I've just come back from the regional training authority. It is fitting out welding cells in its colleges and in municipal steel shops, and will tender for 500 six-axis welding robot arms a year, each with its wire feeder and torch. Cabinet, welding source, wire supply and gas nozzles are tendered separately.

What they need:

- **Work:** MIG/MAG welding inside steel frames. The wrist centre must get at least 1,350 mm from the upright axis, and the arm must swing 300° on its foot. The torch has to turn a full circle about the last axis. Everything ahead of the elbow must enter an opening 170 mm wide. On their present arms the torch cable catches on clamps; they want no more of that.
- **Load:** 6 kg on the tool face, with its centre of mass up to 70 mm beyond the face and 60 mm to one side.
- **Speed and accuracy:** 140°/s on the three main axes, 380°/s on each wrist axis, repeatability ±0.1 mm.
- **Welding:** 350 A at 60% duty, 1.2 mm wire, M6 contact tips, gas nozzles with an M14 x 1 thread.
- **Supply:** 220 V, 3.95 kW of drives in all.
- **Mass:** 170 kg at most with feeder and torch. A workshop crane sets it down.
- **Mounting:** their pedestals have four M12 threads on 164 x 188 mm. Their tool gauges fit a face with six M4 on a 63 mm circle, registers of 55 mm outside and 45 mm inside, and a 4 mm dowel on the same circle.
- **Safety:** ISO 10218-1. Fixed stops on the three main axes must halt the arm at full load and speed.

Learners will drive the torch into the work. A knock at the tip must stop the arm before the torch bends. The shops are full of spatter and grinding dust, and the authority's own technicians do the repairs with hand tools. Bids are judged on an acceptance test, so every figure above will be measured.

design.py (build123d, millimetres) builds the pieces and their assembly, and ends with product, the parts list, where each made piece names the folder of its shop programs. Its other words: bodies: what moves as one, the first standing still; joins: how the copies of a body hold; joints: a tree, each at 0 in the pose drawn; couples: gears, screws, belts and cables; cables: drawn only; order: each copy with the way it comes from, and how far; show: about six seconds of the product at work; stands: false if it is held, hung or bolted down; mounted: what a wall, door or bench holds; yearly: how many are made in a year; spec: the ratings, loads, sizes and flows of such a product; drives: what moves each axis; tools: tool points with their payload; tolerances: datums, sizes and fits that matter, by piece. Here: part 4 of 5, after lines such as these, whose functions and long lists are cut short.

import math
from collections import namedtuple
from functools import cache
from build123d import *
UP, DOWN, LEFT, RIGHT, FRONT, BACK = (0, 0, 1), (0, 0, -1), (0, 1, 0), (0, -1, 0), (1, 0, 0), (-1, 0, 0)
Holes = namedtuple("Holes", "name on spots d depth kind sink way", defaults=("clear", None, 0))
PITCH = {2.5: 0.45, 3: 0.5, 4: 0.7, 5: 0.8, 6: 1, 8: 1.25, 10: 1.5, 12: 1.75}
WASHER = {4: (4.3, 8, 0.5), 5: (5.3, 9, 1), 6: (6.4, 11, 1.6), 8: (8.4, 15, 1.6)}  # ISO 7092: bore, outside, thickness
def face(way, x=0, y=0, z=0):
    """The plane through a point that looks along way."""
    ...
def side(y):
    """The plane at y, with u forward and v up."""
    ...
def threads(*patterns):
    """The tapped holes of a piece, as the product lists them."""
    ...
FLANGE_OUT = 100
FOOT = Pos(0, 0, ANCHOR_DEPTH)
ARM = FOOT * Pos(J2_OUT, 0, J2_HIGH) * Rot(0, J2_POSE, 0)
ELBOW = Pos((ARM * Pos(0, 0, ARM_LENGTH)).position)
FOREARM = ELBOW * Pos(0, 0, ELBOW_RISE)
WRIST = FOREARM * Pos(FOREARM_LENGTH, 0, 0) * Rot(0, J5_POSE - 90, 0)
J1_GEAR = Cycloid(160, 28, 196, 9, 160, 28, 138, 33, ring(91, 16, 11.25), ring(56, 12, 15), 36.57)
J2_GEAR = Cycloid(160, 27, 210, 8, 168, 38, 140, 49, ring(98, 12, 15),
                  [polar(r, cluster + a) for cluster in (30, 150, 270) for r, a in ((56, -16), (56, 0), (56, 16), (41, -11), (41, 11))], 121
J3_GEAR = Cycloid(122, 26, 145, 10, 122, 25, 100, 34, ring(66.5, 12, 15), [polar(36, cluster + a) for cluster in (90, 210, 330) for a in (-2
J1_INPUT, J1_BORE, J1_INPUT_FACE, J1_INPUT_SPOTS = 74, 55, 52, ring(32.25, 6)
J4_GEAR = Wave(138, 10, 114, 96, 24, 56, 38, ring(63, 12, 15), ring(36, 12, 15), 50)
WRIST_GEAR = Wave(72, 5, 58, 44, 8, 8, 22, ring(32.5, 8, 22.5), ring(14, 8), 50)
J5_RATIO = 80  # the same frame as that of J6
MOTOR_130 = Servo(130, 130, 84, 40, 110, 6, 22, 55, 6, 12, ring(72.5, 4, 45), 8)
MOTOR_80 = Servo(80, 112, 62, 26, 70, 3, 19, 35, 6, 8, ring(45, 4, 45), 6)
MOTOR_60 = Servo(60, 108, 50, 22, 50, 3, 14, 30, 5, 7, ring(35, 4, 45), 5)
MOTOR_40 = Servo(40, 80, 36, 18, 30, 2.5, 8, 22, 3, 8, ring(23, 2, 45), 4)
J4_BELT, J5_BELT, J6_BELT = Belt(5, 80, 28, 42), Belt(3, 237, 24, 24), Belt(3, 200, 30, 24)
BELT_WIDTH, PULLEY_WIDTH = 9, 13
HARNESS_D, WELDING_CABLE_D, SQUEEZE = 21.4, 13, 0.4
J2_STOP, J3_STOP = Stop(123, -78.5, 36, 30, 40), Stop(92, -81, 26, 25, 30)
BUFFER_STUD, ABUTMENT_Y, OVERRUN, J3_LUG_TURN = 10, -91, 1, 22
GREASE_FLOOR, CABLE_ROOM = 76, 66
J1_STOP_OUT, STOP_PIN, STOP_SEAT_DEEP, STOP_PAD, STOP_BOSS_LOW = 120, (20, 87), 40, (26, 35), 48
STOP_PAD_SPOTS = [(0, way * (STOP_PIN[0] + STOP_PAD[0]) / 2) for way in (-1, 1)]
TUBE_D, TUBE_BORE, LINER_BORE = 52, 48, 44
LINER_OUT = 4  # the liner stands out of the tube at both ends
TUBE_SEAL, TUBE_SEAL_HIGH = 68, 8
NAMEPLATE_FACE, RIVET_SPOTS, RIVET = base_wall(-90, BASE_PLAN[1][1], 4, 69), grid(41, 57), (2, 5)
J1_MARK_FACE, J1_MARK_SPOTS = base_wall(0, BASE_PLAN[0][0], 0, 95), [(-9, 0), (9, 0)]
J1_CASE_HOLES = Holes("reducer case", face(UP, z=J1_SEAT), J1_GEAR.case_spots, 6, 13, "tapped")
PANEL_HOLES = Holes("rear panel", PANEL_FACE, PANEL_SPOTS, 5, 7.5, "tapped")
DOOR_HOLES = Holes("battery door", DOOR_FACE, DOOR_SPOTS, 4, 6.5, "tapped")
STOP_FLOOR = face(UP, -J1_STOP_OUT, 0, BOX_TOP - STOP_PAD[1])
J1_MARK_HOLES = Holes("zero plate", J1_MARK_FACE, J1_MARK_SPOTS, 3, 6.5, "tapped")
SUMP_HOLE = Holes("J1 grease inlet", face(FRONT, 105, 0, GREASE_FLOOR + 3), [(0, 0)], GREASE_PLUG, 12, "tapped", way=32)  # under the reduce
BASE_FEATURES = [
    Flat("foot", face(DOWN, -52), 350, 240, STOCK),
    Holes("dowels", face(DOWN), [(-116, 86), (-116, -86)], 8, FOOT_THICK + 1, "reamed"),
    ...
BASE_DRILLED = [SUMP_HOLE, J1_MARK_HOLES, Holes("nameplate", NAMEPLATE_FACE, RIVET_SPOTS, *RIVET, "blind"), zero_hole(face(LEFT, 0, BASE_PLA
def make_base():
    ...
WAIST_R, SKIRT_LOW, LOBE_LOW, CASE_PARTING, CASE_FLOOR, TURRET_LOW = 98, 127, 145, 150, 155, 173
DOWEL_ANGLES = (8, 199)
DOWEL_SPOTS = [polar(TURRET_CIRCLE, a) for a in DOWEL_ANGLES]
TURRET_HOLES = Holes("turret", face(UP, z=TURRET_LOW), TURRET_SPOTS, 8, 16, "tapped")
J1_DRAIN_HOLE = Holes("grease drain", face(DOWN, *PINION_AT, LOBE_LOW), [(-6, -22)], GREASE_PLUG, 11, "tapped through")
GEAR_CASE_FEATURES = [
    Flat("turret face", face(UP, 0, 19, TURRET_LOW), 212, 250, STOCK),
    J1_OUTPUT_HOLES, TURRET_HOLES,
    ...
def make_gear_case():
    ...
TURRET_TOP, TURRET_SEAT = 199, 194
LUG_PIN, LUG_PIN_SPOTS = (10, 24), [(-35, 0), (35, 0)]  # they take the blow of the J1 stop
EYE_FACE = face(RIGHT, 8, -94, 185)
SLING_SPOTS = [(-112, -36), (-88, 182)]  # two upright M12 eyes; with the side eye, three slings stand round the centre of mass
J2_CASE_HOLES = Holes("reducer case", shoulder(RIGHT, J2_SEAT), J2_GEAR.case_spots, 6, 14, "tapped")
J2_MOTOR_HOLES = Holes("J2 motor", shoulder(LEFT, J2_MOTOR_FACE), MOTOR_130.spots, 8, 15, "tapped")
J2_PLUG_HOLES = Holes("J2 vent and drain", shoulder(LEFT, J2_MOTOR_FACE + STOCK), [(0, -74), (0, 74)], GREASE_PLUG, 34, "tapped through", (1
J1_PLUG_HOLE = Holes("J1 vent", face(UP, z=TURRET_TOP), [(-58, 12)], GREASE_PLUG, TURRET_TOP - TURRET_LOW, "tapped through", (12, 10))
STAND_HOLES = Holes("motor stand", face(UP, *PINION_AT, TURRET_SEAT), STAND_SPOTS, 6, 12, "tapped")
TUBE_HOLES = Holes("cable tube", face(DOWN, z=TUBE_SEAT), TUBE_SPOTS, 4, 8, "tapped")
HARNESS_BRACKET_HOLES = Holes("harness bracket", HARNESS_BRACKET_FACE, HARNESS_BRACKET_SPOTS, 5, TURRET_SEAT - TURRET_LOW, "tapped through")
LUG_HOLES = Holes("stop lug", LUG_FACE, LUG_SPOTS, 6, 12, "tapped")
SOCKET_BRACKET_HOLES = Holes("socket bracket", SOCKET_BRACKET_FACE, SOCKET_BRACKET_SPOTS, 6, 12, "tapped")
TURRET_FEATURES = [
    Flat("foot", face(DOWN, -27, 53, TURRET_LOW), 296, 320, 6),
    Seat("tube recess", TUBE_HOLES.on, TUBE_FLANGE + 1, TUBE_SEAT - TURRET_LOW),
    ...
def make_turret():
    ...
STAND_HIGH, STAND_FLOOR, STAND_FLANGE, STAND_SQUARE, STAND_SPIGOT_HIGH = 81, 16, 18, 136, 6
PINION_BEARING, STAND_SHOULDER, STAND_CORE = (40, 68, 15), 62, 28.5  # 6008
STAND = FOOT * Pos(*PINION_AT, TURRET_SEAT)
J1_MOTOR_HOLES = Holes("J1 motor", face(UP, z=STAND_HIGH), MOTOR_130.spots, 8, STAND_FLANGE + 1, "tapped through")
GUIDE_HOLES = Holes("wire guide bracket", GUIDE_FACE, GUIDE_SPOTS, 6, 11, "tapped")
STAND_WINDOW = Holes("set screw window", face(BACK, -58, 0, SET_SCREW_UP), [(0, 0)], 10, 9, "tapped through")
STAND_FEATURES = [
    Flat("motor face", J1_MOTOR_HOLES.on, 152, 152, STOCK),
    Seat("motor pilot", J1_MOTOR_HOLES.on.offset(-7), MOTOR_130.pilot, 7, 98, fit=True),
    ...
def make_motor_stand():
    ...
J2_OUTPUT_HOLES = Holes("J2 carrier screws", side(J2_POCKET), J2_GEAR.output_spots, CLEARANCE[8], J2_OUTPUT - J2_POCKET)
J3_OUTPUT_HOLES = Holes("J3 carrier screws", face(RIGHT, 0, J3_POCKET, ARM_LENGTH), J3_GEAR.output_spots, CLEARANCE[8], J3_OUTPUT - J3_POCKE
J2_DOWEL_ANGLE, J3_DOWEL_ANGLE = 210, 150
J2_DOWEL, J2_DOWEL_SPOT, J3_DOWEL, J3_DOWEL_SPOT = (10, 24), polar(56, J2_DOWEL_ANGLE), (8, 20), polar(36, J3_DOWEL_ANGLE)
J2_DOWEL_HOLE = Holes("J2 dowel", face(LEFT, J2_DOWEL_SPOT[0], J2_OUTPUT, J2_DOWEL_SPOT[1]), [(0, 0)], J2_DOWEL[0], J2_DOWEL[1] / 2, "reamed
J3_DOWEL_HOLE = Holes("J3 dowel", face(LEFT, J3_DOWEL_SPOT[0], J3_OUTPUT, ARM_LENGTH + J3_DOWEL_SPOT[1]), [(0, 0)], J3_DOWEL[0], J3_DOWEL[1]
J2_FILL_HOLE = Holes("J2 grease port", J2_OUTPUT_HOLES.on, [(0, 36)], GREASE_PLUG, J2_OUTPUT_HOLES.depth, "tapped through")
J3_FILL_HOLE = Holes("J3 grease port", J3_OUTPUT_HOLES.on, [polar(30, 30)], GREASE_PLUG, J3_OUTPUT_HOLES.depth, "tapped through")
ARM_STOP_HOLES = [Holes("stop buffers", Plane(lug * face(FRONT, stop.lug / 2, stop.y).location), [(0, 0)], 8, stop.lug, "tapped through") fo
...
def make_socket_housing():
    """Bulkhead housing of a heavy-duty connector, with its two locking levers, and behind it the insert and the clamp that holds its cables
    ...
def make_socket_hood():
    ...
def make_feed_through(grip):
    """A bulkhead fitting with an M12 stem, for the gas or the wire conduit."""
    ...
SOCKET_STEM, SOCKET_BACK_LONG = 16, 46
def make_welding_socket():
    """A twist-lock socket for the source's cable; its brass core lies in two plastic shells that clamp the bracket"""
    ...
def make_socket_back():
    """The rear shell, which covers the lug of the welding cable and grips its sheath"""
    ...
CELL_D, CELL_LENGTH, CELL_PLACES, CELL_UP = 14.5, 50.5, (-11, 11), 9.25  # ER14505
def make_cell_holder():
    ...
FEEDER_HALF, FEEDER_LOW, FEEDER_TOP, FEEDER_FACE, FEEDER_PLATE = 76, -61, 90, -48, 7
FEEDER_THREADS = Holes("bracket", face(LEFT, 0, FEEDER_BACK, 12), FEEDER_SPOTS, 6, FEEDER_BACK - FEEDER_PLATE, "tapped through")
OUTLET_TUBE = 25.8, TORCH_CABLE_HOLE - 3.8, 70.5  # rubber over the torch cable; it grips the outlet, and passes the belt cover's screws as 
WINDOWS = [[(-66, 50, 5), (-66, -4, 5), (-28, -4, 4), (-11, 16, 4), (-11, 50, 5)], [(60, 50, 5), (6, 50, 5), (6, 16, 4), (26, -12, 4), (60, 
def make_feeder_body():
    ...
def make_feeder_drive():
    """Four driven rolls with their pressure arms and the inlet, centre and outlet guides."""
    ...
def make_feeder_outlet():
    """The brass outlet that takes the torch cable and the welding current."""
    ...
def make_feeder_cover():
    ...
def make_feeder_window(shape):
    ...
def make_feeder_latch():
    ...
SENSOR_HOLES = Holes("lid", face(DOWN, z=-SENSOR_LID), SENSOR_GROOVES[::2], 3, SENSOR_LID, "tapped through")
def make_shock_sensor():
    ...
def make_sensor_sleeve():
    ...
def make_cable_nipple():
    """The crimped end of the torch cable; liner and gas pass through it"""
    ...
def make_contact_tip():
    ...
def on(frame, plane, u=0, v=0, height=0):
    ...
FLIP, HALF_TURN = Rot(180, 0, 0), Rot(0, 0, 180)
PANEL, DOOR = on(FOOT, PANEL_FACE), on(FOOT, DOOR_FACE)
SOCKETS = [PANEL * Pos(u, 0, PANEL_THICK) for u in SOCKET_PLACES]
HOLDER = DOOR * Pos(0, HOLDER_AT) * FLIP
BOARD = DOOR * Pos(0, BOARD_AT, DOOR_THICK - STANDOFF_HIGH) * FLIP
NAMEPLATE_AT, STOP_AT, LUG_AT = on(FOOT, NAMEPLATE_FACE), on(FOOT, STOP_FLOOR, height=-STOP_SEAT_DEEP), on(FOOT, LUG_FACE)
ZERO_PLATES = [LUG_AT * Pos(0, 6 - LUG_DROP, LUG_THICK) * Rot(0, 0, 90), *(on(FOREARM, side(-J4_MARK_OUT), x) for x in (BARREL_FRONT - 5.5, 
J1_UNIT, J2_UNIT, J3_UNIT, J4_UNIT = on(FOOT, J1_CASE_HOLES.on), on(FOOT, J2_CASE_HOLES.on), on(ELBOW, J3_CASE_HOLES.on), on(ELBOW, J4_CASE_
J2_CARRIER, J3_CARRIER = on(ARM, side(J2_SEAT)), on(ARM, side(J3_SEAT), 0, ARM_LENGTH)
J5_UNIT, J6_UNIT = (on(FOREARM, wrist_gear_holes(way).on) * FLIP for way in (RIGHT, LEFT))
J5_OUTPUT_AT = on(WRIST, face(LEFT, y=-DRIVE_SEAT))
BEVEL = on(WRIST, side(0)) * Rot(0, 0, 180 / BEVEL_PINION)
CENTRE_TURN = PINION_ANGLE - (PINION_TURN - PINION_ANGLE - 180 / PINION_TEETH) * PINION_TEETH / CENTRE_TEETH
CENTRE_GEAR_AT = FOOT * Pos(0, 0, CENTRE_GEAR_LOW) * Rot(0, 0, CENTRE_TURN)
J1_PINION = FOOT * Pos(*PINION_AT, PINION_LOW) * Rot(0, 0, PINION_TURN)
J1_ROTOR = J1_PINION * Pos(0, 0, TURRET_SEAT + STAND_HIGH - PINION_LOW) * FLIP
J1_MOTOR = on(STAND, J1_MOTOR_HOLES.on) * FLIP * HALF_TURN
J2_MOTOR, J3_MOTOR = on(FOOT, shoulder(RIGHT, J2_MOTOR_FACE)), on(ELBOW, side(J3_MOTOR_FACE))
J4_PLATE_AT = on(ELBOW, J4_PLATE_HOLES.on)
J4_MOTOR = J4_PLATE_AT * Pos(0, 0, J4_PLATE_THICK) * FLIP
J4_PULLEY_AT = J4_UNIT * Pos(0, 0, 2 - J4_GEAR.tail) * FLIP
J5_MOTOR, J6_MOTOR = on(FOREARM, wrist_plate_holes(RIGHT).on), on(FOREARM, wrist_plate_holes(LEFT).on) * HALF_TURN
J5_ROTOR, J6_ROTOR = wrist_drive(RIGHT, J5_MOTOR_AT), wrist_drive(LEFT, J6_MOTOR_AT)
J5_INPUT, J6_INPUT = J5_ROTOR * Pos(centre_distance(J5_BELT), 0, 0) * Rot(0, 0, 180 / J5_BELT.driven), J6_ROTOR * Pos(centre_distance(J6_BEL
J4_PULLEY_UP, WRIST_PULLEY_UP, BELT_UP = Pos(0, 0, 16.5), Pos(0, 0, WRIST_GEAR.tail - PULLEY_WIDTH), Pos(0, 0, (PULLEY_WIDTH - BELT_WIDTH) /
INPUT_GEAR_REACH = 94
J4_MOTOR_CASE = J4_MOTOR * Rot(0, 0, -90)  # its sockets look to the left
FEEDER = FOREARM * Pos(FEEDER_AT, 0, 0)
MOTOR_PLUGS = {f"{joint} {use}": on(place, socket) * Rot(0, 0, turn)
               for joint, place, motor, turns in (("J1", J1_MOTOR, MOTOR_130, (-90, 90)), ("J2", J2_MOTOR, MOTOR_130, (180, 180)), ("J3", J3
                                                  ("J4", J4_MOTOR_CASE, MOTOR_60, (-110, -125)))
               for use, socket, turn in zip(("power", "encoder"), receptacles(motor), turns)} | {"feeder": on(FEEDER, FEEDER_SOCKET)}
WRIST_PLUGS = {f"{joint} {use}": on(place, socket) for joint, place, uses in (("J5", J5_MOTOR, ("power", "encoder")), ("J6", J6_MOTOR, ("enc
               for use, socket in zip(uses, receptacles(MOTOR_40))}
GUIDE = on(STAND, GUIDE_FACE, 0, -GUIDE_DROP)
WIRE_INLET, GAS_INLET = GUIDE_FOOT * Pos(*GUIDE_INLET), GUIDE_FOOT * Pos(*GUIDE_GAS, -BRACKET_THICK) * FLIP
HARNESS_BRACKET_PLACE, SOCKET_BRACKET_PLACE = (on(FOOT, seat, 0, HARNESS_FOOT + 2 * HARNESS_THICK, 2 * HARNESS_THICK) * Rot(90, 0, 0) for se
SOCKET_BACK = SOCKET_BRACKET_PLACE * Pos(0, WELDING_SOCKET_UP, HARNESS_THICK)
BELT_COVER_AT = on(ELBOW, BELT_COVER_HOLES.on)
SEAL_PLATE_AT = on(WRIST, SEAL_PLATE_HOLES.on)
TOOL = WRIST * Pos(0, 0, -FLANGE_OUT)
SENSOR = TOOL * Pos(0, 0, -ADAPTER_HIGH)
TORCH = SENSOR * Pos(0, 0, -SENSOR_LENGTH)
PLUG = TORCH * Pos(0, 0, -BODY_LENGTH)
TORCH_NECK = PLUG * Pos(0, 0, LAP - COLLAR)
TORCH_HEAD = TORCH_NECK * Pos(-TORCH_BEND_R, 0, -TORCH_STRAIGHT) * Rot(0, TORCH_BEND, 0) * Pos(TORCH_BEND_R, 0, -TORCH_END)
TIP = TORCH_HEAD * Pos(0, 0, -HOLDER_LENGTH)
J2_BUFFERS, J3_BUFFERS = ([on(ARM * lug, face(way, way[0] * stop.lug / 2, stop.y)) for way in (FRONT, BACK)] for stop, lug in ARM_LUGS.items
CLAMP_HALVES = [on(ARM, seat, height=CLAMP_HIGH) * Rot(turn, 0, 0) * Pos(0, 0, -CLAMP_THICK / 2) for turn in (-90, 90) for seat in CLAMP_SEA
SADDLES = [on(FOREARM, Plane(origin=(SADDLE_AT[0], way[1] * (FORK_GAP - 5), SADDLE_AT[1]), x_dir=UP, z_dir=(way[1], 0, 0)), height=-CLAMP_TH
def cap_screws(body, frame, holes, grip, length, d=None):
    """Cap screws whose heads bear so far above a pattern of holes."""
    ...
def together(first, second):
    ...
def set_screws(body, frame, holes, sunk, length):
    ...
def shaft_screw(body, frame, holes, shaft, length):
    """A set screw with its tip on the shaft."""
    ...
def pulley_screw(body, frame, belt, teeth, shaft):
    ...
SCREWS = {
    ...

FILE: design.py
    "J1 case screw": cap_screws("base", FOOT, J1_CASE_HOLES, J1_GEAR.thick, 20),
    "J1 inlet plug": set_screws("base", FOOT, SUMP_HOLE, 0.5, 8),
    "Zero plate screw": cap_screws("base", FOOT, J1_MARK_HOLES, BASE_ZERO_PLATE.thick, 6),
    "Panel screw": cap_screws("base", FOOT, PANEL_HOLES, PANEL_THICK, 10),
    "Connector screw": cap_screws("base", PANEL, SOCKET_HOLES, SOCKET_FLANGE, 10),
    "Door screw": cap_screws("base", FOOT, DOOR_HOLES, DOOR_THICK, 8),
    "Holder screw": cap_screws("base", DOOR, HOLDER_HOLES, 5, 8),
    "Board screw": cap_screws("base", BOARD, Holes("board", Plane.XY, [(u, 0) for u, _ in BOARD_SPOTS], 3, 0), BOARD_THICK, 8),
    "J1 carrier screw": cap_screws("turret", J1_UNIT, carrier_holes(J1_GEAR), 6, 20),
    "J1 drain plug": set_screws("turret", FOOT, J1_DRAIN_HOLE, 0, 8),
    "J1 grease plug": set_screws("turret", FOOT, J1_PLUG_HOLE, J1_PLUG_HOLE.sink[1], 8),
    "Turret screw": cap_screws("turret", FOOT, TURRET_HOLES, 11, 25),
    "Cable tube screw": cap_screws("turret", FOOT, TUBE_HOLES, TUBE_THICK, 10),
    "Stand screw": cap_screws("turret", FOOT, STAND_HOLES, STAND_FLOOR, 25),
    "J1 motor screw": cap_screws("turret", STAND, J1_MOTOR_HOLES, MOTOR_130.flange, 25),
    "Stop lug screw": cap_screws("turret", FOOT, LUG_HOLES, LUG_THICK, 30),
    "Guide bracket screw": cap_screws("turret", STAND, GUIDE_HOLES, BRACKET_THICK, 14),
    "Harness bracket screw": cap_screws("turret", FOOT, HARNESS_BRACKET_HOLES, HARNESS_THICK, 12),
    "Socket bracket screw": cap_screws("turret", FOOT, SOCKET_BRACKET_HOLES, HARNESS_THICK, 14),
    "Window plug": set_screws("turret", STAND, STAND_WINDOW, 0.5, 10),
    "J2 case screw": cap_screws("turret", FOOT, J2_CASE_HOLES, J2_GEAR.thick, 20),
    "J2 motor screw": cap_screws("turret", FOOT, J2_MOTOR_HOLES, MOTOR_130.flange, 25),
    "J2 drain plug": set_screws("turret", FOOT, J2_PLUG_HOLES, J2_PLUG_HOLES.sink[1], 8),
    "Centre gear screw": cap_screws("J1 input", CENTRE_GEAR_AT, CENTRE_GEAR_HOLES, -CENTRE_GEAR_HOLES.sink[1], 12, 4),
    "J1 set screw": shaft_screw("J1 rotor", J1_PINION, PINION_SET_HOLE, MOTOR_130.shaft + 0.8 * MOTOR_130.key, 6),
    "J2 set screw": shaft_screw("J2 rotor", J2_MOTOR, input_set_hole(MOTOR_130), MOTOR_130.shaft, 6),
    "J2 carrier screw": cap_screws("lower arm", J2_CARRIER, carrier_holes(J2_GEAR), J2_OUTPUT_HOLES.depth + WASHER[8][2], 35),
    "J3 carrier screw": cap_screws("lower arm", J3_CARRIER, carrier_holes(J3_GEAR), J3_OUTPUT_HOLES.depth + WASHER[8][2], 30),
    "J2 grease plug": set_screws("lower arm", ARM, J2_FILL_HOLE, 0, 8),
    "J3 grease plug": set_screws("lower arm", ARM, J3_FILL_HOLE, 0, 8),
    "Clamp screw": together(*(cap_screws("lower arm", ARM, holes, 2 * CLAMP_HIGH, 50) for holes in CLAMP_HOLES)),
    "J3 case screw": cap_screws("elbow", ELBOW, J3_CASE_HOLES, J3_GEAR.thick, 25),
    "J3 motor screw": cap_screws("elbow", ELBOW, J3_MOTOR_HOLES, MOTOR_80.flange, 20),
    "J3 drain plug": set_screws("elbow", ELBOW, J3_PLUG_HOLE, J3_PLUG_HOLE.sink[1], 8),
    "J3 set screw": shaft_screw("J3 rotor", J3_MOTOR, input_set_hole(MOTOR_80), MOTOR_80.shaft, 6),
    "J4 case screw": cap_screws("elbow", ELBOW, J4_CASE_HOLES, J4_GEAR.thick, 20),
    "J4 plate screw": cap_screws("elbow", ELBOW, J4_PLATE_HOLES, J4_PLATE_THICK, 16),
    "J4 motor screw": cap_screws("elbow", J4_PLATE_AT, J4_MOTOR_HOLES, MOTOR_60.flange, 12),
    "J4 set screw": pulley_screw("J4 rotor", J4_MOTOR * J4_PULLEY_UP, J4_BELT, J4_BELT.motor, MOTOR_60.shaft),
    "J4 pulley screw": cap_screws("J4 input", J4_UNIT, J4_INPUT_THREADS, 10, 16),
    "Belt cover screw": cap_screws("elbow", ELBOW, BELT_COVER_HOLES, PLATE_THICK, 10),
    "Gland screw": cap_screws("elbow", ELBOW, GLAND_HOLES, GLAND_THICK, 12),
    "Side cover screw": cap_screws("elbow", ELBOW, SIDE_COVER_HOLES, PLATE_THICK, 8),
    "Bottom cover screw": cap_screws("elbow", ELBOW, BOTTOM_COVER_HOLES, PLATE_THICK, 10),
    "Top cover screw": cap_screws("elbow", ELBOW, TOP_COVER_HOLES, PLATE_THICK, 10),
    "Front cover screw": cap_screws("elbow", ELBOW, FRONT_COVER_HOLES, PLATE_THICK, 8),
    "Feeder bracket screw": cap_screws("elbow", ELBOW, FEEDER_PAD_HOLES, BRACKET_THICK, 16),
    "Feeder screw": cap_screws("elbow", FEEDER, FEEDER_THREADS, INSULATOR_THICK + BRACKET_THICK + BUSH_FLANGE, 20),
    "Neck screw": cap_screws("forearm", J4_UNIT, J4_OUTPUT_THREADS, NECK_FLOOR - J4_OUTPUT + WASHER[5][2], 20),
    "Forearm screw": together(*(cap_screws("forearm", FOREARM, holes, FOREARM_GRIP + WASHER[6][2], 40) for holes in FOREARM_HOLES)),
    "J5 case screw": cap_screws("forearm", FOREARM, wrist_gear_holes(RIGHT), WRIST_GEAR.thick, 10),
    "J6 case screw": cap_screws("forearm", FOREARM, wrist_gear_holes(LEFT), WRIST_GEAR.thick, 10),
    "J5 plate screw": cap_screws("forearm", FOREARM, wrist_plate_holes(RIGHT), PLATE_THICK, 10),
    "J6 plate screw": cap_screws("forearm", FOREARM, wrist_plate_holes(LEFT), PLATE_THICK, 10),
    "J5 motor screw": cap_screws("forearm", J5_MOTOR, motor_flange_holes(MOTOR_40), PLATE_THICK, 10),
    "J6 motor screw": cap_screws("forearm", J6_MOTOR, motor_flange_holes(MOTOR_40), PLATE_THICK, 10),
    "Right saddle screw": cap_screws("forearm", FOREARM, saddle_holes(RIGHT), -2, 20, 4),
    "Left saddle screw": cap_screws("forearm", FOREARM, saddle_holes(LEFT), -2, 20, 4),
    "Right cover screw": cap_screws("forearm", FOREARM, cover_holes(RIGHT), COVER_SCREW_SEAT - RIM, 12),
    "Left cover screw": cap_screws("forearm", FOREARM, cover_holes(LEFT), COVER_SCREW_SEAT - RIM, 12),
    "J5 set screw": pulley_screw("J5 rotor", J5_ROTOR * WRIST_PULLEY_UP, J5_BELT, J5_BELT.motor, MOTOR_40.shaft),
    "J6 set screw": pulley_screw("J6 rotor", J6_ROTOR * WRIST_PULLEY_UP, J6_BELT, J6_BELT.motor, MOTOR_40.shaft),
    "J5 input set screw": pulley_screw("J5 input", J5_INPUT * WRIST_PULLEY_UP, J5_BELT, J5_BELT.driven, WRIST_GEAR.input),
    "J6 input set screw": pulley_screw("J6 input", J6_INPUT * WRIST_PULLEY_UP, J6_BELT, J6_BELT.driven, WRIST_GEAR.input),
    "Wrist screw": cap_screws("wrist", WRIST, J5_OUTPUT_HOLES, WASHER[4][2] - J5_OUTPUT_HOLES.sink[1], 16, 4),
    "J6 grease plug": set_screws("wrist", WRIST, J6_FILL_HOLE, 0.5, 6),
    "Bell mouth screw": cap_screws("wrist", WRIST, BELL_HOLES, BELL_SCREW_SEAT, 10),
    "Seal plate screw": cap_screws("wrist", WRIST, SEAL_PLATE_HOLES, SEAL_PLATE_THICK - 2, 16),
    "Bevel pinion screw": cap_screws("J6 pinion", BEVEL * Pos(0, 0, -DRIVE_SEAT), J6_OUTPUT_THREADS, WRIST_OUTPUT - PINION_SCREW_SEAT, 16),
    "Ring gear screw": cap_screws("flange", TOOL, RING_GEAR_HOLES, FLANGE_OUT + RING_SCREW_SEAT - HUB_TOP, 16),
    "Sensor screw": cap_screws("flange", SENSOR, SENSOR_HOLES, 0, 4),
    "Adapter screw": cap_screws("flange", TOOL, TOOL_HOLES, 8, 16),
    "Sensor mounting screw": cap_screws("flange", TOOL, SENSOR_MOUNT_HOLES, SENSOR_LID, 12),
    "Nipple set screw": shaft_screw("flange", PLUG, NIPPLE_SET_HOLE, NIPPLE_NOSE - 0.2, 4),
}


# Where the screws of a main joint bear on a light casting, they have hardened washers and are tightened to 175 MPa under these: M8 to 20 kN, M6 to 10.5, M5 to 7, M4 to 6.
WASHERS = {f"{joint} washer": f"{joint} screw" for joint in ("J2 carrier", "J3 carrier", "Neck", "Forearm", "Wrist")}


def under_heads(name):
    screws = SCREWS[WASHERS[name]]
    return [place * FLIP * make_ring(*WASHER[screws.d]) for place in screws.places]


def fitted(name):
    screws = SCREWS[name]
    piece = (make_cap_screw if screws.standard == "ISO4762" else make_set_screw)(screws.d, screws.length)
    return [place * piece for place in screws.places]


if __name__ == "__main__":
    motor_plug, thin_nut, wrist_plate, saddle = make_motor_plug(), make_thin_nut(), make_wrist_motor_plate(), make_lead_saddle()
    input_pulley, rivet, bush, clamp, zero_plate = make_pulley(3, J5_BELT.driven, WRIST_GEAR.input, MOTOR_40.key, True), make_rivet(), make_insulating_bush(), make_harness_clamp(), make_zero_plate()
    assembly = Compound(children=[
        FOOT * make_base(),  # Base-1
        NAMEPLATE_AT * make_nameplate(),  # Nameplate-1
        *[NAMEPLATE_AT * Pos(u, v, NAMEPLATE.thick) * rivet for u, v in RIVET_SPOTS],  # Nameplate rivet
        on(FOOT, J1_MARK_FACE) * make_base_zero_plate(),  # Base zero plate-1
        *[place * zero_plate for place in ZERO_PLATES],  # Zero plate
        PANEL * make_rear_panel(),  # Rear panel-1
        *[place * make_socket_housing() for place in SOCKETS],  # Connector housing
        *[place * make_socket_hood() for place in SOCKETS],  # Connector hood
        DOOR * make_battery_door(),  # Battery door-1
        HOLDER * make_cell_holder(),  # Cell holder-1
        *[on(HOLDER, face(RIGHT, u, CELL_LENGTH / 2, CELL_UP)) * make_ring(0, CELL_D, CELL_LENGTH) for u in CELL_PLACES],  # Backup cell
        *[DOOR * Pos(u, v, DOOR_THICK) * FLIP * make_ring(3, STANDOFF_HOLES.d, STANDOFF_HIGH) for u, v in BOARD_SPOTS],  # Standoff
        BOARD * make_backup_board(),  # Backup board-1
        FOOT * Pos(0, 0, GREASE_FLOOR - TUBE_SEAL_HIGH) * make_ring(TUBE_D, TUBE_SEAL, TUBE_SEAL_HIGH),  # Tube seal-1
        *[on(FOOT, STOP_FLOOR, *spot) * make_ring(0, *STOP_PAD) for spot in STOP_PAD_SPOTS],  # Stop pad
        STOP_AT * make_stop_pin(),  # Stop pin-1
        *[place * make_buffer(J2_STOP) for place in J2_BUFFERS],  # J2 stop buffer
        *[place * make_buffer(J3_STOP) for place in J3_BUFFERS],  # J3 stop buffer
        J1_UNIT * make_cycloid_case(J1_GEAR),  # J1 reducer case-1
        J1_UNIT * make_cycloid_carrier(J1_GEAR, J1_INPUT + 0.2, through=True),  # J1 reducer carrier-1
        J1_UNIT * Rot(0, 0, CENTRE_TURN) * make_hollow_input(),  # J1 reducer input-1
        *[unit * Pos(0, 0, -O_RING_DOWN) * make_o_ring(J1_GEAR) for unit in (J1_UNIT, J2_UNIT)],  # Large O-ring
        FOOT * make_gear_case(),  # Gear case-1
        CENTRE_GEAR_AT * make_centre_gear(),  # Centre gear-1
        FOOT * Pos(*DOWEL_SPOTS[0], TURRET_LOW - 10) * make_dowel(8, 20),  # Dowel-1
        FOOT * Pos(*DOWEL_SPOTS[1], TURRET_LOW - 10) * Rot(0, 0, sum(DOWEL_ANGLES) / 2 + 90) * make_diamond_pin(8, 20),  # Diamond pin-1
        FOOT * make_turret(),  # Turret-1
        on(FOOT, TUBE_HOLES.on) * make_cable_tube(),  # Cable tube-1
        FOOT * Pos(0, 0, CABLE_ROOM - LINER_OUT) * make_ring(LINER_BORE, TUBE_BORE + 0.16, TURRET_TOP - CABLE_ROOM + 2 * LINER_OUT),  # Tube liner-1
        FOOT * Pos(0, 0, TURRET_TOP - LEAD_BUSH.thick) * make_lead_bush(),  # Lead bush-1
        LUG_AT * make_stop_lug(),  # Stop lug-1
        LUG_AT * Pos(*LUG_PIN_SPOTS[0], -LUG_PIN[1] / 2) * make_dowel(*LUG_PIN, (0, LUG_PIN[1] / 2)),  # Lug dowel-1
        LUG_AT * Pos(*LUG_PIN_SPOTS[1], -LUG_PIN[1] / 2) * make_diamond_pin(*LUG_PIN),  # Lug diamond pin-1
        on(FOOT, EYE_FACE) * Rot(0, 0, 60) * make_eye_bolt(8),  # Eye bolt-1
        *[FOOT * Pos(*spot, TURRET_SEAT) * Rot(0, 0, turn) * make_eye_bolt(12) for spot, turn in zip(SLING_SPOTS, (90, 0))],  # Lifting eye
        HARNESS_BRACKET_PLACE * make_harness_bracket(),  # Harness bracket-1
        HARNESS_BRACKET_PLACE * Pos(0, HARNESS_UP) * make_harness_grommet(),  # Harness grommet-1
        SOCKET_BRACKET_PLACE * make_socket_bracket(),  # Socket bracket-1
        SOCKET_BACK * Pos(0, 0, -HARNESS_THICK) * FLIP * make_welding_socket(),  # Welding socket-1
        SOCKET_BACK * make_socket_back(),  # Socket back-1
        STAND * make_motor_stand(),  # Motor stand-1
        GUIDE * make_guide_bracket(),  # Guide bracket-1
        WIRE_INLET * make_feed_through(BRACKET_THICK),  # Wire inlet-1
        WIRE_INLET * Pos(0, 0, -BRACKET_THICK) * FLIP * thin_nut,  # Wire inlet nut-1
        GAS_INLET * make_feed_through(BRACKET_THICK),  # Feed-through-1
        GAS_INLET * Pos(0, 0, -BRACKET_THICK) * FLIP * thin_nut,  # Feed-through nut-1
        STAND * bearing_ring(PINION_BEARING, outer=True),  # Pinion bearing outer ring-1
        STAND * bearing_ring(PINION_BEARING, outer=False),  # Pinion bearing inner ring-1
        J1_PINION * make_motor_pinion(),  # Motor pinion-1
        J1_PINION * make_ring(0, 2 * PINION_RELIEF, 6),  # Pinion cap-1
        *[place * make_motor_case(MOTOR_130) for place in (J1_MOTOR, J2_MOTOR)],  # Large motor
        *[place * make_motor_rotor(MOTOR_130) for place in (J1_ROTOR, J2_MOTOR)],  # Large motor rotor
        *[place * motor_plug for place in MOTOR_PLUGS.values()],  # Motor plug
        J2_UNIT * make_cycloid_case(J2_GEAR),  # J2 reducer case-1
        J2_CARRIER * make_cycloid_carrier(J2_GEAR, MOTOR_130.shaft + 15, grease=J2_FILL_HOLE.spots, dowels=[(J2_DOWEL_SPOT, J2_DOWEL)]),  # J2 reducer carrier-1
        J2_MOTOR * make_input_gear(MOTOR_130, INPUT_GEAR_REACH),  # J2 input gear-1
        ARM * make_lower_arm(),  # Lower arm-1
        on(ARM, J2_DOWEL_HOLE.on, height=-J2_DOWEL_HOLE.depth) * Rot(0, 0, -J2_DOWEL_ANGLE) * make_diamond_pin(*J2_DOWEL),  # J2 dowel-1
        on(ARM, J3_DOWEL_HOLE.on, height=-J3_DOWEL_HOLE.depth) * Rot(0, 0, -J3_DOWEL_ANGLE) * make_diamond_pin(*J3_DOWEL),  # J3 dowel-1
        *[place * clamp for place in CLAMP_HALVES],  # Harness clamp
        ARM * make_lower_sleeve(),  # Lower sleeve-1
        ARM * make_upper_sleeve(),  # Upper sleeve-1
        J3_CARRIER * make_cycloid_carrier(J3_GEAR, MOTOR_80.shaft + 15, grease=J3_FILL_HOLE.spots, dowels=[(J3_DOWEL_SPOT, J3_DOWEL)]),  # J3 reducer carrier-1
        J3_UNIT * make_cycloid_case(J3_GEAR),  # J3 reducer case-1
        J3_UNIT * Pos(0, 0, -O_RING_DOWN) * make_o_ring(J3_GEAR),  # Small O-ring-1
        J3_MOTOR * make_input_gear(MOTOR_80, INPUT_GEAR_REACH),  # J3 input gear-1
        J3_MOTOR * make_motor_case(MOTOR_80),  # J3 motor-1
        J3_MOTOR * make_motor_rotor(MOTOR_80),  # J3 motor rotor-1
        ELBOW * make_elbow_housing(),  # Elbow housing-1
        on(ELBOW, GLAND_FACE) * make_harness_gland(),  # Harness gland-1
        on(ELBOW, GLAND_FACE, height=1) * make_ring(HARNESS_D - SQUEEZE, GLAND_BORE - 1.6, GLAND_HIGH - 2),  # Gland insert-1

        *[on(ELBOW, seat) * make_elbow_side_cover() for seat in (SIDE_COVER_FACE, BOTTOM_COVER_FACE)],  # Elbow side cover
        on(ELBOW, TOP_COVER_FACE) * make_elbow_side_cover(),  # Elbow top cover-1
        on(ELBOW, FRONT_COVER_FACE) * make_elbow_front_cover(),  # Elbow front cover-1
        BELT_COVER_AT * make_belt_cover(),  # Belt cover-1
        BELT_COVER_AT * Pos(*FEEDER_LEAD_AT) * make_grommet(GROMMET_HOLE),  # Grommet-1
        on(ELBOW, OUTLET_FACE, height=-OUTLET_WALL) * make_grommet(GROMMET_HOLE, OUTLET_WALL),  # Outlet grommet-1
        BELT_COVER_AT * make_grommet(TORCH_CABLE_HOLE),  # Torch cable grommet-1
        J4_PLATE_AT * make_j4_motor_plate(),  # J4 motor plate-1
        J4_MOTOR_CASE * make_motor_case(MOTOR_60),  # J4 motor-1
        J4_MOTOR * make_motor_rotor(MOTOR_60),  # J4 motor rotor-1
        J4_MOTOR * J4_PULLEY_UP * make_pulley(J4_BELT.pitch, J4_BELT.motor, MOTOR_60.shaft, MOTOR_60.key),  # J4 motor pulley-1
        J4_MOTOR * J4_PULLEY_UP * BELT_UP * HALF_TURN * make_belt(J4_BELT),  # J4 belt-1
        J4_PULLEY_AT * make_hollow_pulley(),  # Hollow pulley-1
        J4_UNIT * make_j4_reducer_case(),  # J4 reducer case-1
        J4_UNIT * make_j4_reducer_input(),  # J4 reducer input-1
        J4_UNIT * make_j4_reducer_output(),  # J4 reducer output-1
        on(ELBOW, face(RIGHT, 0, BRACKET_FACE + BRACKET_THICK, BRACKET_BEND)) * make_feeder_bracket(),  # Feeder bracket-1
        on(FEEDER, FEEDER_THREADS.on, height=INSULATOR_THICK) * FLIP * make_feeder_insulator(),  # Feeder insulator-1
        *[on(FEEDER, FEEDER_THREADS.on, u, v, INSULATOR_THICK + BRACKET_THICK) * bush for u, v in FEEDER_SPOTS],  # Insulating bush
        on(ELBOW, face(LEFT, GAS_HOSE_AT[0], BRACKET_FACE, GAS_HOSE_AT[1])) * make_grommet(GROMMET_HOLE, BRACKET_THICK),  # Hose grommet-1
        FEEDER * make_feeder_body(),  # Feeder body-1
        FEEDER * make_feeder_drive(),  # Feeder rolls-1
        FEEDER * make_feeder_outlet(),  # Feeder outlet-1
        FEEDER * make_feeder_cover(),  # Feeder cover-1
        FEEDER * make_feeder_window(WINDOWS[0]),  # Feeder rear window-1
        FEEDER * make_feeder_window(WINDOWS[1]),  # Feeder front window-1
        FEEDER * make_feeder_latch(),  # Feeder latch-1
        on(FEEDER, face(FRONT, FEEDER_HALF + 21)) * make_ring(*OUTLET_TUBE),  # Outlet tube-1
        FOREARM * make_neck(),  # Neck-1
        J4_UNIT * Pos(0, 0, J4_GEAR.face) * make_guard_tube(),  # Guard tube-1
        FOREARM * make_forearm(),  # Forearm-1
        on(FOREARM, NECK_DOWEL_HOLE.on, height=-NECK_DOWEL_HOLE.depth) * Rot(0, 0, 90) * make_diamond_pin(*NECK_DOWEL),  # Neck dowel-1
        on(FOREARM, face(FRONT, SPATTER_WALL_AT)) * make_spatter_wall(),  # Spatter wall-1
        FOREARM * make_right_cover(),  # Right cover-1
        FOREARM * make_left_cover(),  # Left cover-1
        *[place * wrist_plate for place in (J5_MOTOR, J6_MOTOR)],  # Wrist motor plate
        *[place * make_motor_case(MOTOR_40) for place in (J5_MOTOR, J6_MOTOR)],  # Wrist motor
        *[place * make_motor_rotor(MOTOR_40) for place in (J5_ROTOR, J6_ROTOR)],  # Wrist motor rotor
        *[place * make_small_plug() for place in WRIST_PLUGS.values()],  # Wrist motor plug
        *[place * saddle for place in SADDLES],  # Lead saddle
        J5_ROTOR * WRIST_PULLEY_UP * make_pulley(3, J5_BELT.motor, MOTOR_40.shaft, MOTOR_40.key),  # Small pulley-1
        J6_ROTOR * WRIST_PULLEY_UP * make_pulley(3, J6_BELT.motor, MOTOR_40.shaft, MOTOR_40.key),  # Large pulley-1
        *[place * WRIST_PULLEY_UP * input_pulley for place in (J5_INPUT, J6_INPUT)],  # Input pulley
        J5_ROTOR * WRIST_PULLEY_UP * BELT_UP * make_belt(J5_BELT),  # J5 belt-1
        J6_ROTOR * WRIST_PULLEY_UP * BELT_UP * make_belt(J6_BELT),  # J6 belt-1
        J5_UNIT * make_wrist_reducer_case(),  # J5 reducer case-1
        J5_INPUT * FLIP * make_wrist_reducer_input(),  # J5 reducer input-1
        J5_OUTPUT_AT * make_wrist_reducer_output(J5_OUTPUT_THREADS),  # J5 reducer output-1
        J6_UNIT * make_wrist_reducer_case(),  # Wrist reducer case-1
        J6_INPUT * FLIP * make_wrist_reducer_input(),  # Wrist reducer input-1
        BEVEL * Pos(0, 0, -DRIVE_SEAT) * make_wrist_reducer_output(J6_OUTPUT_THREADS),  # Wrist reducer output-1
        WRIST * make_wrist_housing(),  # Wrist housing-1
        on(WRIST, BELL_HOLES.on) * make_bell_mouth(),  # Bell mouth-1
        WRIST * Pos(0, 0, GEAR_ROOM) * make_ring(*INNER_SEAL),  # Inner seal-1
        *[on(WRIST, EAR_PLUG_HOLES.on, u, v, -EAR_PLUG[2]) * make_ring(*EAR_PLUG) for u, v in EAR_PLUG_HOLES.spots],  # Ear plug
        on(WRIST, side(WRIST_OUTPUT - 0.5)) * bearing_ring(EAR_BEARING, outer=True),  # Ear bearing outer ring-1
        on(WRIST, side(WRIST_OUTPUT - 0.5)) * bearing_ring(EAR_BEARING, outer=False),  # Ear bearing inner ring-1
        WRIST * Pos(0, 0, GUARD_RING_TOP) * make_guard_ring(),  # Guard ring-1
        BEVEL * make_bevel_pinion(),  # Bevel pinion-1
        WRIST * make_ring_gear(),  # Bevel ring gear-1
        BEVEL * Pos(0, 0, -WRIST_OUTPUT) * make_ring(*PINION_SHIM),  # Pinion shim-1
        WRIST * Pos(0, 0, RING_GEAR_LOW - SHIM) * make_ring(RING_SHIM[0] + 0.1, *RING_SHIM[1:]),  # Ring gear shim-1
        TOOL * Pos(0, 0, BEARING_UP) * bearing_ring(J6_BEARING, outer=True),  # J6 bearing outer ring-1
        TOOL * Pos(0, 0, BEARING_UP) * bearing_ring(J6_BEARING, outer=False),  # J6 bearing inner ring-1
        TOOL * Pos(0, 0, BEARING_UP + J6_BEARING[2]) * make_bearing_spacer(),  # Bearing spacer-1
        TOOL * Pos(0, 0, BEARING_UP) * make_bearing_cup(),  # Bearing cup-1
        SEAL_PLATE_AT * make_seal_plate(),  # Seal plate-1
        SEAL_PLATE_AT * Pos(0, 0, SEAL_PLATE_THICK - J6_SEAL[2]) * make_ring(*J6_SEAL),  # J6 seal-1
        TOOL * make_tool_flange(),  # Tool flange-1
        TOOL * make_torch_adapter(),  # Torch adapter-1
        TOOL * Pos(*TOOL_DOWEL_SPOT[0], TOOL_DOWEL_OUT - TOOL_DOWEL[1]) * make_dowel(*TOOL_DOWEL, (TOOL_DOWEL_OUT, TOOL_DOWEL_OUT + ADAPTER_HIGH)),  # Tool dowel-1
        SENSOR * make_shock_sensor(),  # Shock sensor-1
        SENSOR * make_sensor_sleeve(),  # Sensor sleeve-1
        TORCH * make_torch_body(),  # Torch body-1
        TORCH * make_torch_core(),  # Torch core-1
        on(TORCH, BODY_DOWEL_HOLE.on, *BODY_DOWEL_HOLE.spots[0], -BODY_DOWEL_HOLE.depth) * make_diamond_pin(*BODY_DOWEL),  # Body dowel-1
        PLUG * make_neck_plug(),  # Neck plug-1
        PLUG * Pos(0, 0, PLUG_LENGTH) * make_cable_nipple(),  # Cable nipple-1
        on(PLUG, KEY_PIN_HOLE.on, height=-KEY_PIN_HOLE.depth) * make_dowel(*KEY_PIN),  # Key pin-1
        PLUG * Pos(0, 0, -COLLAR - NUT_FLOOR) * make_neck_nut(),  # Neck nut-1
        TORCH_NECK * make_torch_neck(),  # Torch neck-1
        TORCH_NECK * make_neck_jacket(),  # Neck jacket-1
        TORCH_NECK * make_neck_sleeve(),  # Neck sleeve-1
        TORCH_HEAD * make_tip_holder(),  # Tip holder-1
        TIP * make_contact_tip(),  # Contact tip-1
        *fitted("Anchor bolt"),  # Anchor bolt
        *fitted("Earth screw"),  # Earth screw
        *fitted("J1 case screw"),  # J1 case screw
        *fitted("J1 inlet plug"),  # J1 inlet plug
        *fitted("Zero plate screw"),  # Zero plate screw
        *fitted("Panel screw"),  # Panel screw
        *fitted("Connector screw"),  # Connector screw
        *fitted("Door screw"),  # Door screw
        *fitted("Holder screw"),  # Holder screw
        *fitted("Board screw"),  # Board screw
        *fitted("J1 carrier screw"),  # J1 carrier screw
        *fitted("J1 drain plug"),  # J1 drain plug
        *fitted("J1 grease plug"),  # J1 grease plug
        *fitted("Turret screw"),  # Turret screw
        *fitted("Cable tube screw"),  # Cable tube screw
        *fitted("Stand screw"),  # Stand screw
        *fitted("J1 motor screw"),  # J1 motor screw
        *fitted("Stop lug screw"),  # Stop lug screw
        *fitted("Guide bracket screw"),  # Guide bracket screw
        *fitted("Harness bracket screw"),  # Harness bracket screw
        *fitted("Socket bracket screw"),  # Socket bracket screw
        *fitted("Window plug"),  # Window plug
        *fitted("J2 case screw"),  # J2 case screw
        *fitted("J2 motor screw"),  # J2 motor screw
        *fitted("J2 drain plug"),  # J2 drain plug
        *fitted("Centre gear screw"),  # Centre gear screw
        *fitted("J1 set screw"),  # J1 set screw
        *fitted("J2 set screw"),  # J2 set screw
        *fitted("J2 carrier screw"),  # J2 carrier screw
        *fitted("J3 carrier screw"),  # J3 carrier screw
        *fitted("J2 grease plug"),  # J2 grease plug
        *fitted("J3 grease plug"),  # J3 grease plug
        *fitted("Clamp screw"),  # Clamp screw
        *fitted("J3 case screw"),  # J3 case screw
        *fitted("J3 motor screw"),  # J3 motor screw
        *fitted("J3 drain plug"),  # J3 drain plug
        *fitted("J3 set screw"),  # J3 set screw
        *fitted("J4 case screw"),  # J4 case screw
        *fitted("J4 plate screw"),  # J4 plate screw
        *fitted("J4 motor screw"),  # J4 motor screw
        *fitted("J4 set screw"),  # J4 set screw
        *fitted("J4 pulley screw"),  # J4 pulley screw
        *fitted("Belt cover screw"),  # Belt cover screw
        *fitted("Gland screw"),  # Gland screw
        *fitted("Side cover screw"),  # Side cover screw
        *fitted("Bottom cover screw"),  # Bottom cover screw
        *fitted("Top cover screw"),  # Top cover screw
        *fitted("Front cover screw"),  # Front cover screw
        *fitted("Feeder bracket screw"),  # Feeder bracket screw
        *fitted("Feeder screw"),  # Feeder screw
        *fitted("Neck screw"),  # Neck screw
        *fitted("Forearm screw"),  # Forearm screw
        *fitted("J5 case screw"),  # J5 case screw
        *fitted("J6 case screw"),  # J6 case screw
        *fitted("J5 plate screw"),  # J5 plate screw
        *fitted("J6 plate screw"),  # J6 plate screw
        *fitted("J5 motor screw"),  # J5 motor screw
        *fitted("J6 motor screw"),  # J6 motor screw
        *fitted("Right saddle screw"),  # Right saddle screw
        *fitted("Left saddle screw"),  # Left saddle screw
        *fitted("Right cover screw"),  # Right cover screw
        *fitted("Left cover screw"),  # Left cover screw
        *fitted("J5 set screw"),  # J5 set screw
        *fitted("J6 set screw"),  # J6 set screw
        *fitted("J5 input set screw"),  # J5 input set screw
        *fitted("J6 input set screw"),  # J6 input set screw
        *fitted("Wrist screw"),  # Wrist screw
        *fitted("J6 grease plug"),  # J6 grease plug
        *fitted("Bell mouth screw"),  # Bell mouth screw
        *fitted("Seal plate screw"),  # Seal plate screw
        *fitted("Bevel pinion screw"),  # Bevel pinion screw
        *fitted("Ring gear screw"),  # Ring gear screw
        *fitted("Sensor screw"),  # Sensor screw
        *fitted("Adapter screw"),  # Adapter screw
        *fitted("Sensor mounting screw"),  # Sensor mounting screw
        *fitted("Nipple set screw"),  # Nipple set screw
        *under_heads("J2 carrier washer"),  # J2 carrier washer
        *under_heads("J3 carrier washer"),  # J3 carrier washer
        *under_heads("Neck washer"),  # Neck washer
        *under_heads("Forearm washer"),  # Forearm washer
        *under_heads("Wrist washer"),  # Wrist washer
    ])


# ---------------------------------------------------------------- The product

BLACK, GREY, GREEN, STEEL, DARK = "#26282c paint", "#a9aeb6 paint", "#a6d01c paint", "steel", "blackened steel"
IRON, LIGHT, MILD, SHEET = "ductile iron", "aluminium A356", "mild steel S235", "steel DC01"


def made(name, material, finish, tapped=()):
    return {name: {"folder": name.lower().replace(" ", "_"), "material": material, "finish": finish, **({"threads": tapped} if tapped else {})}}


def bought(name, sold_as, grams, finish=STEEL, material="steel", tapped=(), **more):
    return {name: {"bought": sold_as, "material": material, "finish": finish, "grams": grams, **({"threads": tapped} if tapped else {}), **more}}


def stem(d, pitch, start, end, male=True):
    return [{"male": male, "d": d, "pitch": pitch, "from": (0, 0, start), "to": (0, 0, end)}]


def servo(name, motor, watts, torque, rpm, brake, grams):
    sold_as = f"AC servo motor {motor.frame} frame, 220 V, {watts} W, {torque} N m, up to {rpm} rpm, with shaft seal, 23-bit absolute encoder and 24 V brake {brake} N m"
    return bought(name, sold_as, round(0.8 * grams), BLACK, tapped=threads(motor_flange_holes(motor)) + socket_threads(receptacles(motor), motor is MOTOR_40)) \
        | bought(f"{name} rotor", sold_as, round(0.2 * grams))


def bearing(name, kind, sizes, grams):
    sold_as = f"{kind} {sizes[0]} x {sizes[1]} x {sizes[2]}"
    return bought(f"{name} outer ring", sold_as, round(0.6 * grams)) | bought(f"{name} inner ring", sold_as, round(0.4 * grams))


def toothed_belt(name, belt, grams):
    sold_as = f"timing belt round-tooth HTD {belt.pitch}M, {belt.pitch} mm pitch, {BELT_WIDTH} wide, endless, {belt.pitch * belt.teeth} long, {belt.teeth} teeth"
    return bought(name, sold_as, grams, "black rubber", "rubber", flexible=True)


def rubber_grommet(name, hole, grams, sheet=PLATE_THICK):
    return bought(name, f"open cable grommet for a {hole} hole in {sheet} mm sheet, nbr", grams, "black rubber", "rubber NBR")


def pulley(name, belt, teeth, bore, grams, flanges="two flanges"):
    return bought(name, f"timing pulley HTD {belt.pitch}M, {teeth} teeth, {BELT_WIDTH} mm belt, {flanges}, bore {bore}, keyway", grams, "aluminium", "aluminium",
                  threads(pulley_set_hole(belt.pitch, teeth, bore)))


def eye_bolt(name, d, kilograms, grams):
    return bought(name, f"eye bolt DIN580 M{d}, {kilograms} kg, steel C15E, zinc-plated", grams, "zinc steel", tapped=stem(d, PITCH[d], 0, -EYE_BOLTS[d][0]))


def diamond_pin(name, sizes):
    d, length = sizes
    return bought(name, f"diamond locating pin {d} x {length}, hardened", round(0.005 * d * d * length, 1))


def hard_dowel(name, sizes):
    d, length = sizes
    return bought(name, f"hardened dowel pin {d} m6 x {length}, steel, ISO 8734", round(0.006 * d * d * length, 1))


def stop_buffer(name, stop, grams):
    return bought(name, f"solid polyurethane stop buffer {stop.d} x {stop.high}, 92 Shore A, with stud M8 x {BUFFER_STUD}", grams, "black rubber", "TPU", stem(8, PITCH[8], 0, -BUFFER_STUD))


def hard_washer(name, d):
    bore, outside, thick = WASHER[d]
    return bought(name, f"hardened washer {bore} x {outside} x {thick}, steel 300 HV, ISO 7092", round(0.006 * (outside**2 - bore**2) * thick, 2), "zinc steel")


def wrist_reducer(name, ratio, torque, tapped):
    sold_as = f"flat strain wave reducer unit, size 17, {ratio}:1, {torque} N m, with crossed roller bearing"
    return bought(f"{name} case", sold_as, 230, DARK) | bought(f"{name} output", sold_as, 95, tapped=threads(tapped)) | bought(f"{name} input", sold_as, 40)


# J1's main bearings are tilted by 500 N m at full reach, and by 1,340 N m when J2 brakes at its peak.
J1_REDUCER = f"hollow cycloidal reducer with main bearings for a tilting moment of 1650 N m, 400 N m, {J1_GEAR.ratio}:1"
J2_REDUCER = f"cycloidal reducer with main bearings and input gear, 600 N m, {J2_GEAR.ratio}:1"
J3_REDUCER = f"cycloidal reducer with main bearings and input gear, 167 N m, {J3_GEAR.ratio}:1"
J4_REDUCER = f"hollow strain wave reducer unit, size 32, {J4_GEAR.ratio}:1, with crossed roller bearing"
FEEDER_UNIT = "four-roll robot wire feeder, 24 V 100 W, with encoder and gas valve"
SENSOR_UNIT = "torch shock sensor with 24 V break contact"
CONNECTOR = "heavy-duty connector size 10B, coded, with levers and cable clamp; crimp insert of 42 poles and earth, 10 A, 250 V"
WELDING_SOCKET = "insulated twist-lock panel socket for 50 mm2 welding cable, 400 A"

PIECES = (
    made("Base", IRON, BLACK, threads(*BASE_FEATURES, *BASE_DRILLED))
    | made("Gear case", IRON, BLACK, threads(*GEAR_CASE_FEATURES))
    | made("Turret", IRON, GREY, threads(*TURRET_FEATURES))
    | made("Motor stand", LIGHT, GREY, threads(*STAND_FEATURES))
    | made("Lower arm", LIGHT, GREY, threads(*ARM_FEATURES, *ARM_STOP_HOLES))
    | made("Elbow housing", LIGHT, GREY, threads(*ELBOW_FEATURES, BOTTOM_COVER_HOLES))
    | made("Neck", LIGHT, GREY, threads(*FOREARM_HOLES))
    | made("Forearm", LIGHT, GREY, threads(*FOREARM_FEATURES))
    | made("Right cover", LIGHT, GREEN)
    | made("Left cover", LIGHT, GREEN)
    | made("Wrist housing", LIGHT, GREY, threads(*WRIST_FEATURES))
    | made("Lower sleeve", "foam", "#e4e5ea plastic")
    | made("Upper sleeve", "foam", "#e4e5ea plastic")
    | made("Centre gear", "alloy steel 42CrMo4", STEEL)
    | made("Motor pinion", "alloy steel 42CrMo4", STEEL, threads(PINION_SET_HOLE))
    | made("Cable tube", "steel C45", DARK)
    | made("Guard tube", "acetal (POM)", "black plastic")
    | made("Harness gland", "acetal (POM)", "black plastic")
    | made("Hollow pulley", "aluminium 6061-T6", "aluminium")
    | made("Tool flange", "steel C45", DARK, threads(*TOOL_FLANGE.holes))
    | made("Bearing spacer", "steel C45", STEEL)
    | made("Bearing cup", "steel C45", STEEL)
    | made("Guard ring", "steel C45", STEEL)
    | made("Bell mouth", "PA12", "#a9aeb6 plastic")
    | made("Seal plate", "steel C45", DARK)
    | made("Stop lug", "alloy steel 42CrMo4", DARK)
    | made("Stop pin", "alloy steel 42CrMo4", DARK, threads(*BENDING_PIN.holes))  # from quenched and tempered bar
    | made("Torch adapter", "aluminium 6061-T6", BLACK, threads(SENSOR_MOUNT_HOLES))
    | made("Torch body", "aluminium 6061-T6", BLACK)
    # Core and nut are of the glass-epoxy grade for 180 C
    | made("Torch core", "FR4", "black plastic", round_threads(TORCH_CORE))
    | made("Neck nut", "FR4", "black plastic", round_threads(NECK_NUT))
    | made("Neck plug", "brass C360", "brass", round_threads(NECK_PLUG) + threads(NIPPLE_SET_HOLE))
    | made("Torch neck", "copper", "copper")
    | made("Neck jacket", "structural steel S355", STEEL)
    | made("Tip holder", "brass C360", "brass", round_threads(TIP_HOLDER))
    | made("Rear panel", MILD, BLACK, threads(SOCKET_HOLES))
    | made("Battery door", SHEET, BLACK, threads(HOLDER_HOLES))
    | made("Nameplate", "aluminium 5052-H32", "#55585c paint")
    | made("Belt cover", "aluminium 5052-H32", GREY)
    | made("Elbow side cover", "aluminium 5052-H32", BLACK)
    | {"Elbow top cover": {"folder": "elbow_side_cover", "material": "aluminium 5052-H32", "finish": GREY}}
    | made("Elbow front cover", "aluminium 5052-H32", BLACK)
    | made("J4 motor plate", MILD, DARK, threads(J4_MOTOR_HOLES))
    | made("Wrist motor plate", SHEET, DARK)
    | made("Feeder bracket", MILD, BLACK)
    | made("Guide bracket", MILD, BLACK)
    | made("Harness bracket", MILD, BLACK)
    | made("Socket bracket", MILD, BLACK)
    | made("Harness clamp", "acetal (POM)", "black plastic")
    | made("Lead saddle", "acetal (POM)", "black plastic", threads(SADDLE_THREADS))
    | made("Lead bush", "rubber CR", "black rubber")
    | made("Feeder insulator", "acetal (POM)", "black plastic")
    | made("Spatter wall", "rubber CR", "black rubber")
    | made("Zero plate", "aluminium 5052-H32", "#b5352c paint")
    | made("Base zero plate", "aluminium 5052-H32", BLACK)
    | made("Backup board", "FR4", "green plastic")
    | servo("Large motor", MOTOR_130, 1300, 6.2, 3500, 12, 8500)
    | servo("J3 motor", MOTOR_80, 750, 2.4, 5000, 4, 3600)
    | servo("J4 motor", MOTOR_60, 400, 1.27, 6000, 1.5, 1900)
    | servo("Wrist motor", MOTOR_40, 100, 0.32, 6000, 0.35, 700)
    | bought("Motor plug", "angled circular motor plug M16, keyed, 20 A", 60, "chrome", "zinc", stem(16, 1, 0, 8, male=False))
    | bought("Wrist motor plug", "straight circular plug M9, keyed, 250 V, 5 A", 6, "chrome", "zinc", stem(*SMALL_PLUG_THREAD[:2], 0, -SMALL_PLUG_THREAD[2]))
    | bought("J1 reducer case", J1_REDUCER, 2800, BLACK)
    | bought("J1 reducer carrier", J1_REDUCER, 5000, tapped=threads(carrier_holes(J1_GEAR)))
    | bought("J1 reducer input", J1_REDUCER, 800, tapped=threads(J1_INPUT_HOLES))
    | bought("J2 reducer case", J2_REDUCER, 3900, BLACK)
    | bought("J2 reducer carrier", J2_REDUCER, 6000, tapped=threads(carrier_holes(J2_GEAR)))
    | bought("J2 input gear", J2_REDUCER, 500, tapped=threads(input_set_hole(MOTOR_130)))
    | bought("J3 reducer case", J3_REDUCER, 1700, BLACK)
    | bought("J3 reducer carrier", J3_REDUCER, 2600, tapped=threads(carrier_holes(J3_GEAR)))
    | bought("J3 input gear", J3_REDUCER, 400, tapped=threads(input_set_hole(MOTOR_80)))
    | bought("J4 reducer case", J4_REDUCER, 1900)
    | bought("J4 reducer output", J4_REDUCER, 850, tapped=threads(J4_OUTPUT_THREADS))
    | bought("J4 reducer input", J4_REDUCER, 300, tapped=threads(J4_INPUT_THREADS))
    | wrist_reducer("J5 reducer", J5_RATIO, 15, J5_OUTPUT_THREADS) | wrist_reducer("Wrist reducer", WRIST_GEAR.ratio, 11, J6_OUTPUT_THREADS)
    # A gear maker cuts and laps the bevel pair to these hubs. The shims are picked at fitting, in steps of 0.02: the pinion's takes up the fork's width, the ring gear's sets the backlash.
    | bought("Pinion shim", "shim ring {} x {} x {}, steel, DIN 988".format(*PINION_SHIM), 1.3) | bought("Ring gear shim", "shim ring {} x {} x {}, steel, DIN 988".format(*RING_SHIM), 4)
    | bought("Bevel pinion", f"hardened bevel gear, module {BEVEL_MODULE}, {BEVEL_PINION} teeth, lapped to {BEVEL_BACKLASH} backlash", 70)
    | bought("Bevel ring gear", f"hardened bevel gear, module {BEVEL_MODULE}, {BEVEL_RING} teeth, lapped to {BEVEL_BACKLASH} backlash", 100)

    | bearing("Pinion bearing", "sealed ball bearing 6008-2RS C3,", PINION_BEARING, 190)
    | bearing("Ear bearing", "sealed ball bearing 6806-2RS,", EAR_BEARING, 25)
    | bearing("J6 bearing", "crossed roller bearing", J6_BEARING, 80)
    | toothed_belt("J4 belt", J4_BELT, 15) | toothed_belt("J5 belt", J5_BELT, 16) | toothed_belt("J6 belt", J6_BELT, 13)
    | pulley("J4 motor pulley", J4_BELT, J4_BELT.motor, MOTOR_60.shaft, 45)
    | pulley("Small pulley", J5_BELT, J5_BELT.motor, MOTOR_40.shaft, 12)
    | pulley("Large pulley", J6_BELT, J6_BELT.motor, MOTOR_40.shaft, 20)
    | pulley("Input pulley", J5_BELT, J5_BELT.driven, WRIST_GEAR.input, 11, "one flange")
    | bought("Tube seal", f"radial lip seal {TUBE_D} x {TUBE_SEAL} x {TUBE_SEAL_HIGH}, nbr", 20, "black rubber", "rubber NBR")
    | bought("J6 seal", "radial lip seal {} x {} x {}, nbr".format(*J6_SEAL), 16, "black rubber", "rubber NBR")
    | bought("Inner seal", "radial lip seal {} x {} x {}, nbr".format(*INNER_SEAL), 3, "black rubber", "rubber NBR")
    | bought("Ear plug", "sealing cap {1} x {2}, nbr on steel".format(*EAR_PLUG), 0.5, "black rubber", "rubber NBR")
    | bought("Pinion cap", f"sealing cap {2 * PINION_RELIEF} x 6, nbr on steel", 7, "black rubber", "rubber NBR")
    | bought("Large O-ring", f"O-ring {J1_GEAR.spigot - 4} x {O_RING_CORD}, nbr", 2, "black rubber", "rubber NBR")
    | bought("Small O-ring", f"O-ring {J3_GEAR.spigot - 4} x {O_RING_CORD}, nbr", 1.5, "black rubber", "rubber NBR")
    | stop_buffer("J2 stop buffer", J2_STOP, 48) | stop_buffer("J3 stop buffer", J3_STOP, 29)
    | bought("Stop pad", "cellular polyurethane buffer {} x {}".format(*STOP_PAD), 7, "black rubber", "foam")
    | diamond_pin("J2 dowel", J2_DOWEL) | diamond_pin("J3 dowel", J3_DOWEL) | hard_dowel("Lug dowel", LUG_PIN) | hard_dowel("Tool dowel", TOOL_DOWEL) | diamond_pin("Body dowel", BODY_DOWEL)
    | rubber_grommet("Grommet", GROMMET_HOLE, 2) | rubber_grommet("Torch cable grommet", TORCH_CABLE_HOLE, 4) | rubber_grommet("Hose grommet", GROMMET_HOLE, 2, BRACKET_THICK)
    | rubber_grommet("Outlet grommet", GROMMET_HOLE, 2, OUTLET_WALL)
    | bought("Harness grommet", f"split strain relief grommet for 20 to 22 mm, for a {HARNESS_HOLE} hole in {HARNESS_THICK} mm sheet, nbr", 6, "black rubber", "rubber NBR")
    | bought("Gland insert", "split strain relief insert of a cable gland for 20 to 22 mm, nbr", 5, "black rubber", "rubber NBR")
    | bought("Tube liner", f"polyamide tube {TUBE_BORE} x {(TUBE_BORE - LINER_BORE) / 2:g}, cut to length, ends rounded", 46, "black plastic", "PA6")
    | bought("Neck sleeve", f"silicone-glass insulating sleeve {JACKET_D} x {NECK_SLEEVE}, 4 kV, 300 C, cut to length", 10, "black rubber", "silicone")
    | bought("Insulating bush", "insulating shoulder bush M6, glass-filled polyamide", 1.2, "black plastic", "PA6-GF30")
    | diamond_pin("Diamond pin", (8, 20)) | diamond_pin("Lug diamond pin", LUG_PIN)
    | bought("Nameplate rivet", "grooved pin {} x {}, round head, steel, ISO 8746".format(*RIVET), 0.2, "zinc steel")
    | bought("Eye bolt", "swivel eye bolt M8, 300 kg in any direction, steel, zinc-plated", 70, "zinc steel", tapped=stem(8, PITCH[8], 0, -EYE_BOLTS[8][0]))
    | eye_bolt("Lifting eye", 12, 340, 180)
    | bought("Connector housing", CONNECTOR, 180, "#8d9299 paint", "aluminium")
    | bought("Connector hood", CONNECTOR, 220, "#b9bcc0 paint", "aluminium")
    | bought("Feed-through", "bulkhead hose fitting M12 for shielding gas", 75, "brass", "brass", stem(12, PITCH[12], 0, -BRACKET_THICK - 10))
    | bought("Welding socket", WELDING_SOCKET, 95, "black plastic", "bakelite", stem(WELDING_SOCKET_THREAD, 1.5, 0, -SOCKET_STEM))
    | bought("Socket back", WELDING_SOCKET, 40, "black plastic", "bakelite", stem(WELDING_SOCKET_THREAD, 1.5, 0, 14, male=False))
    | bought("Cable nipple", "crimp nipple M14 x 1 of the torch cable, 400 A", 50, "brass", "brass", stem(*NIPPLE_THREAD[:2], 0, -NIPPLE_THREAD[2]))
    | bought("Wire inlet", "insulated bulkhead quick coupling M12 for a wire conduit", 60, DARK, tapped=stem(12, PITCH[12], 0, -BRACKET_THICK - 10))
    | bought("Cell holder", "holder for two AA cells, with leads and plugs", 14, "black plastic", "PP")
    | bought("Backup cell", "lithium primary cell ER14505, 3.6 V 2.4 Ah", 18, "#6a3fa0 plastic")
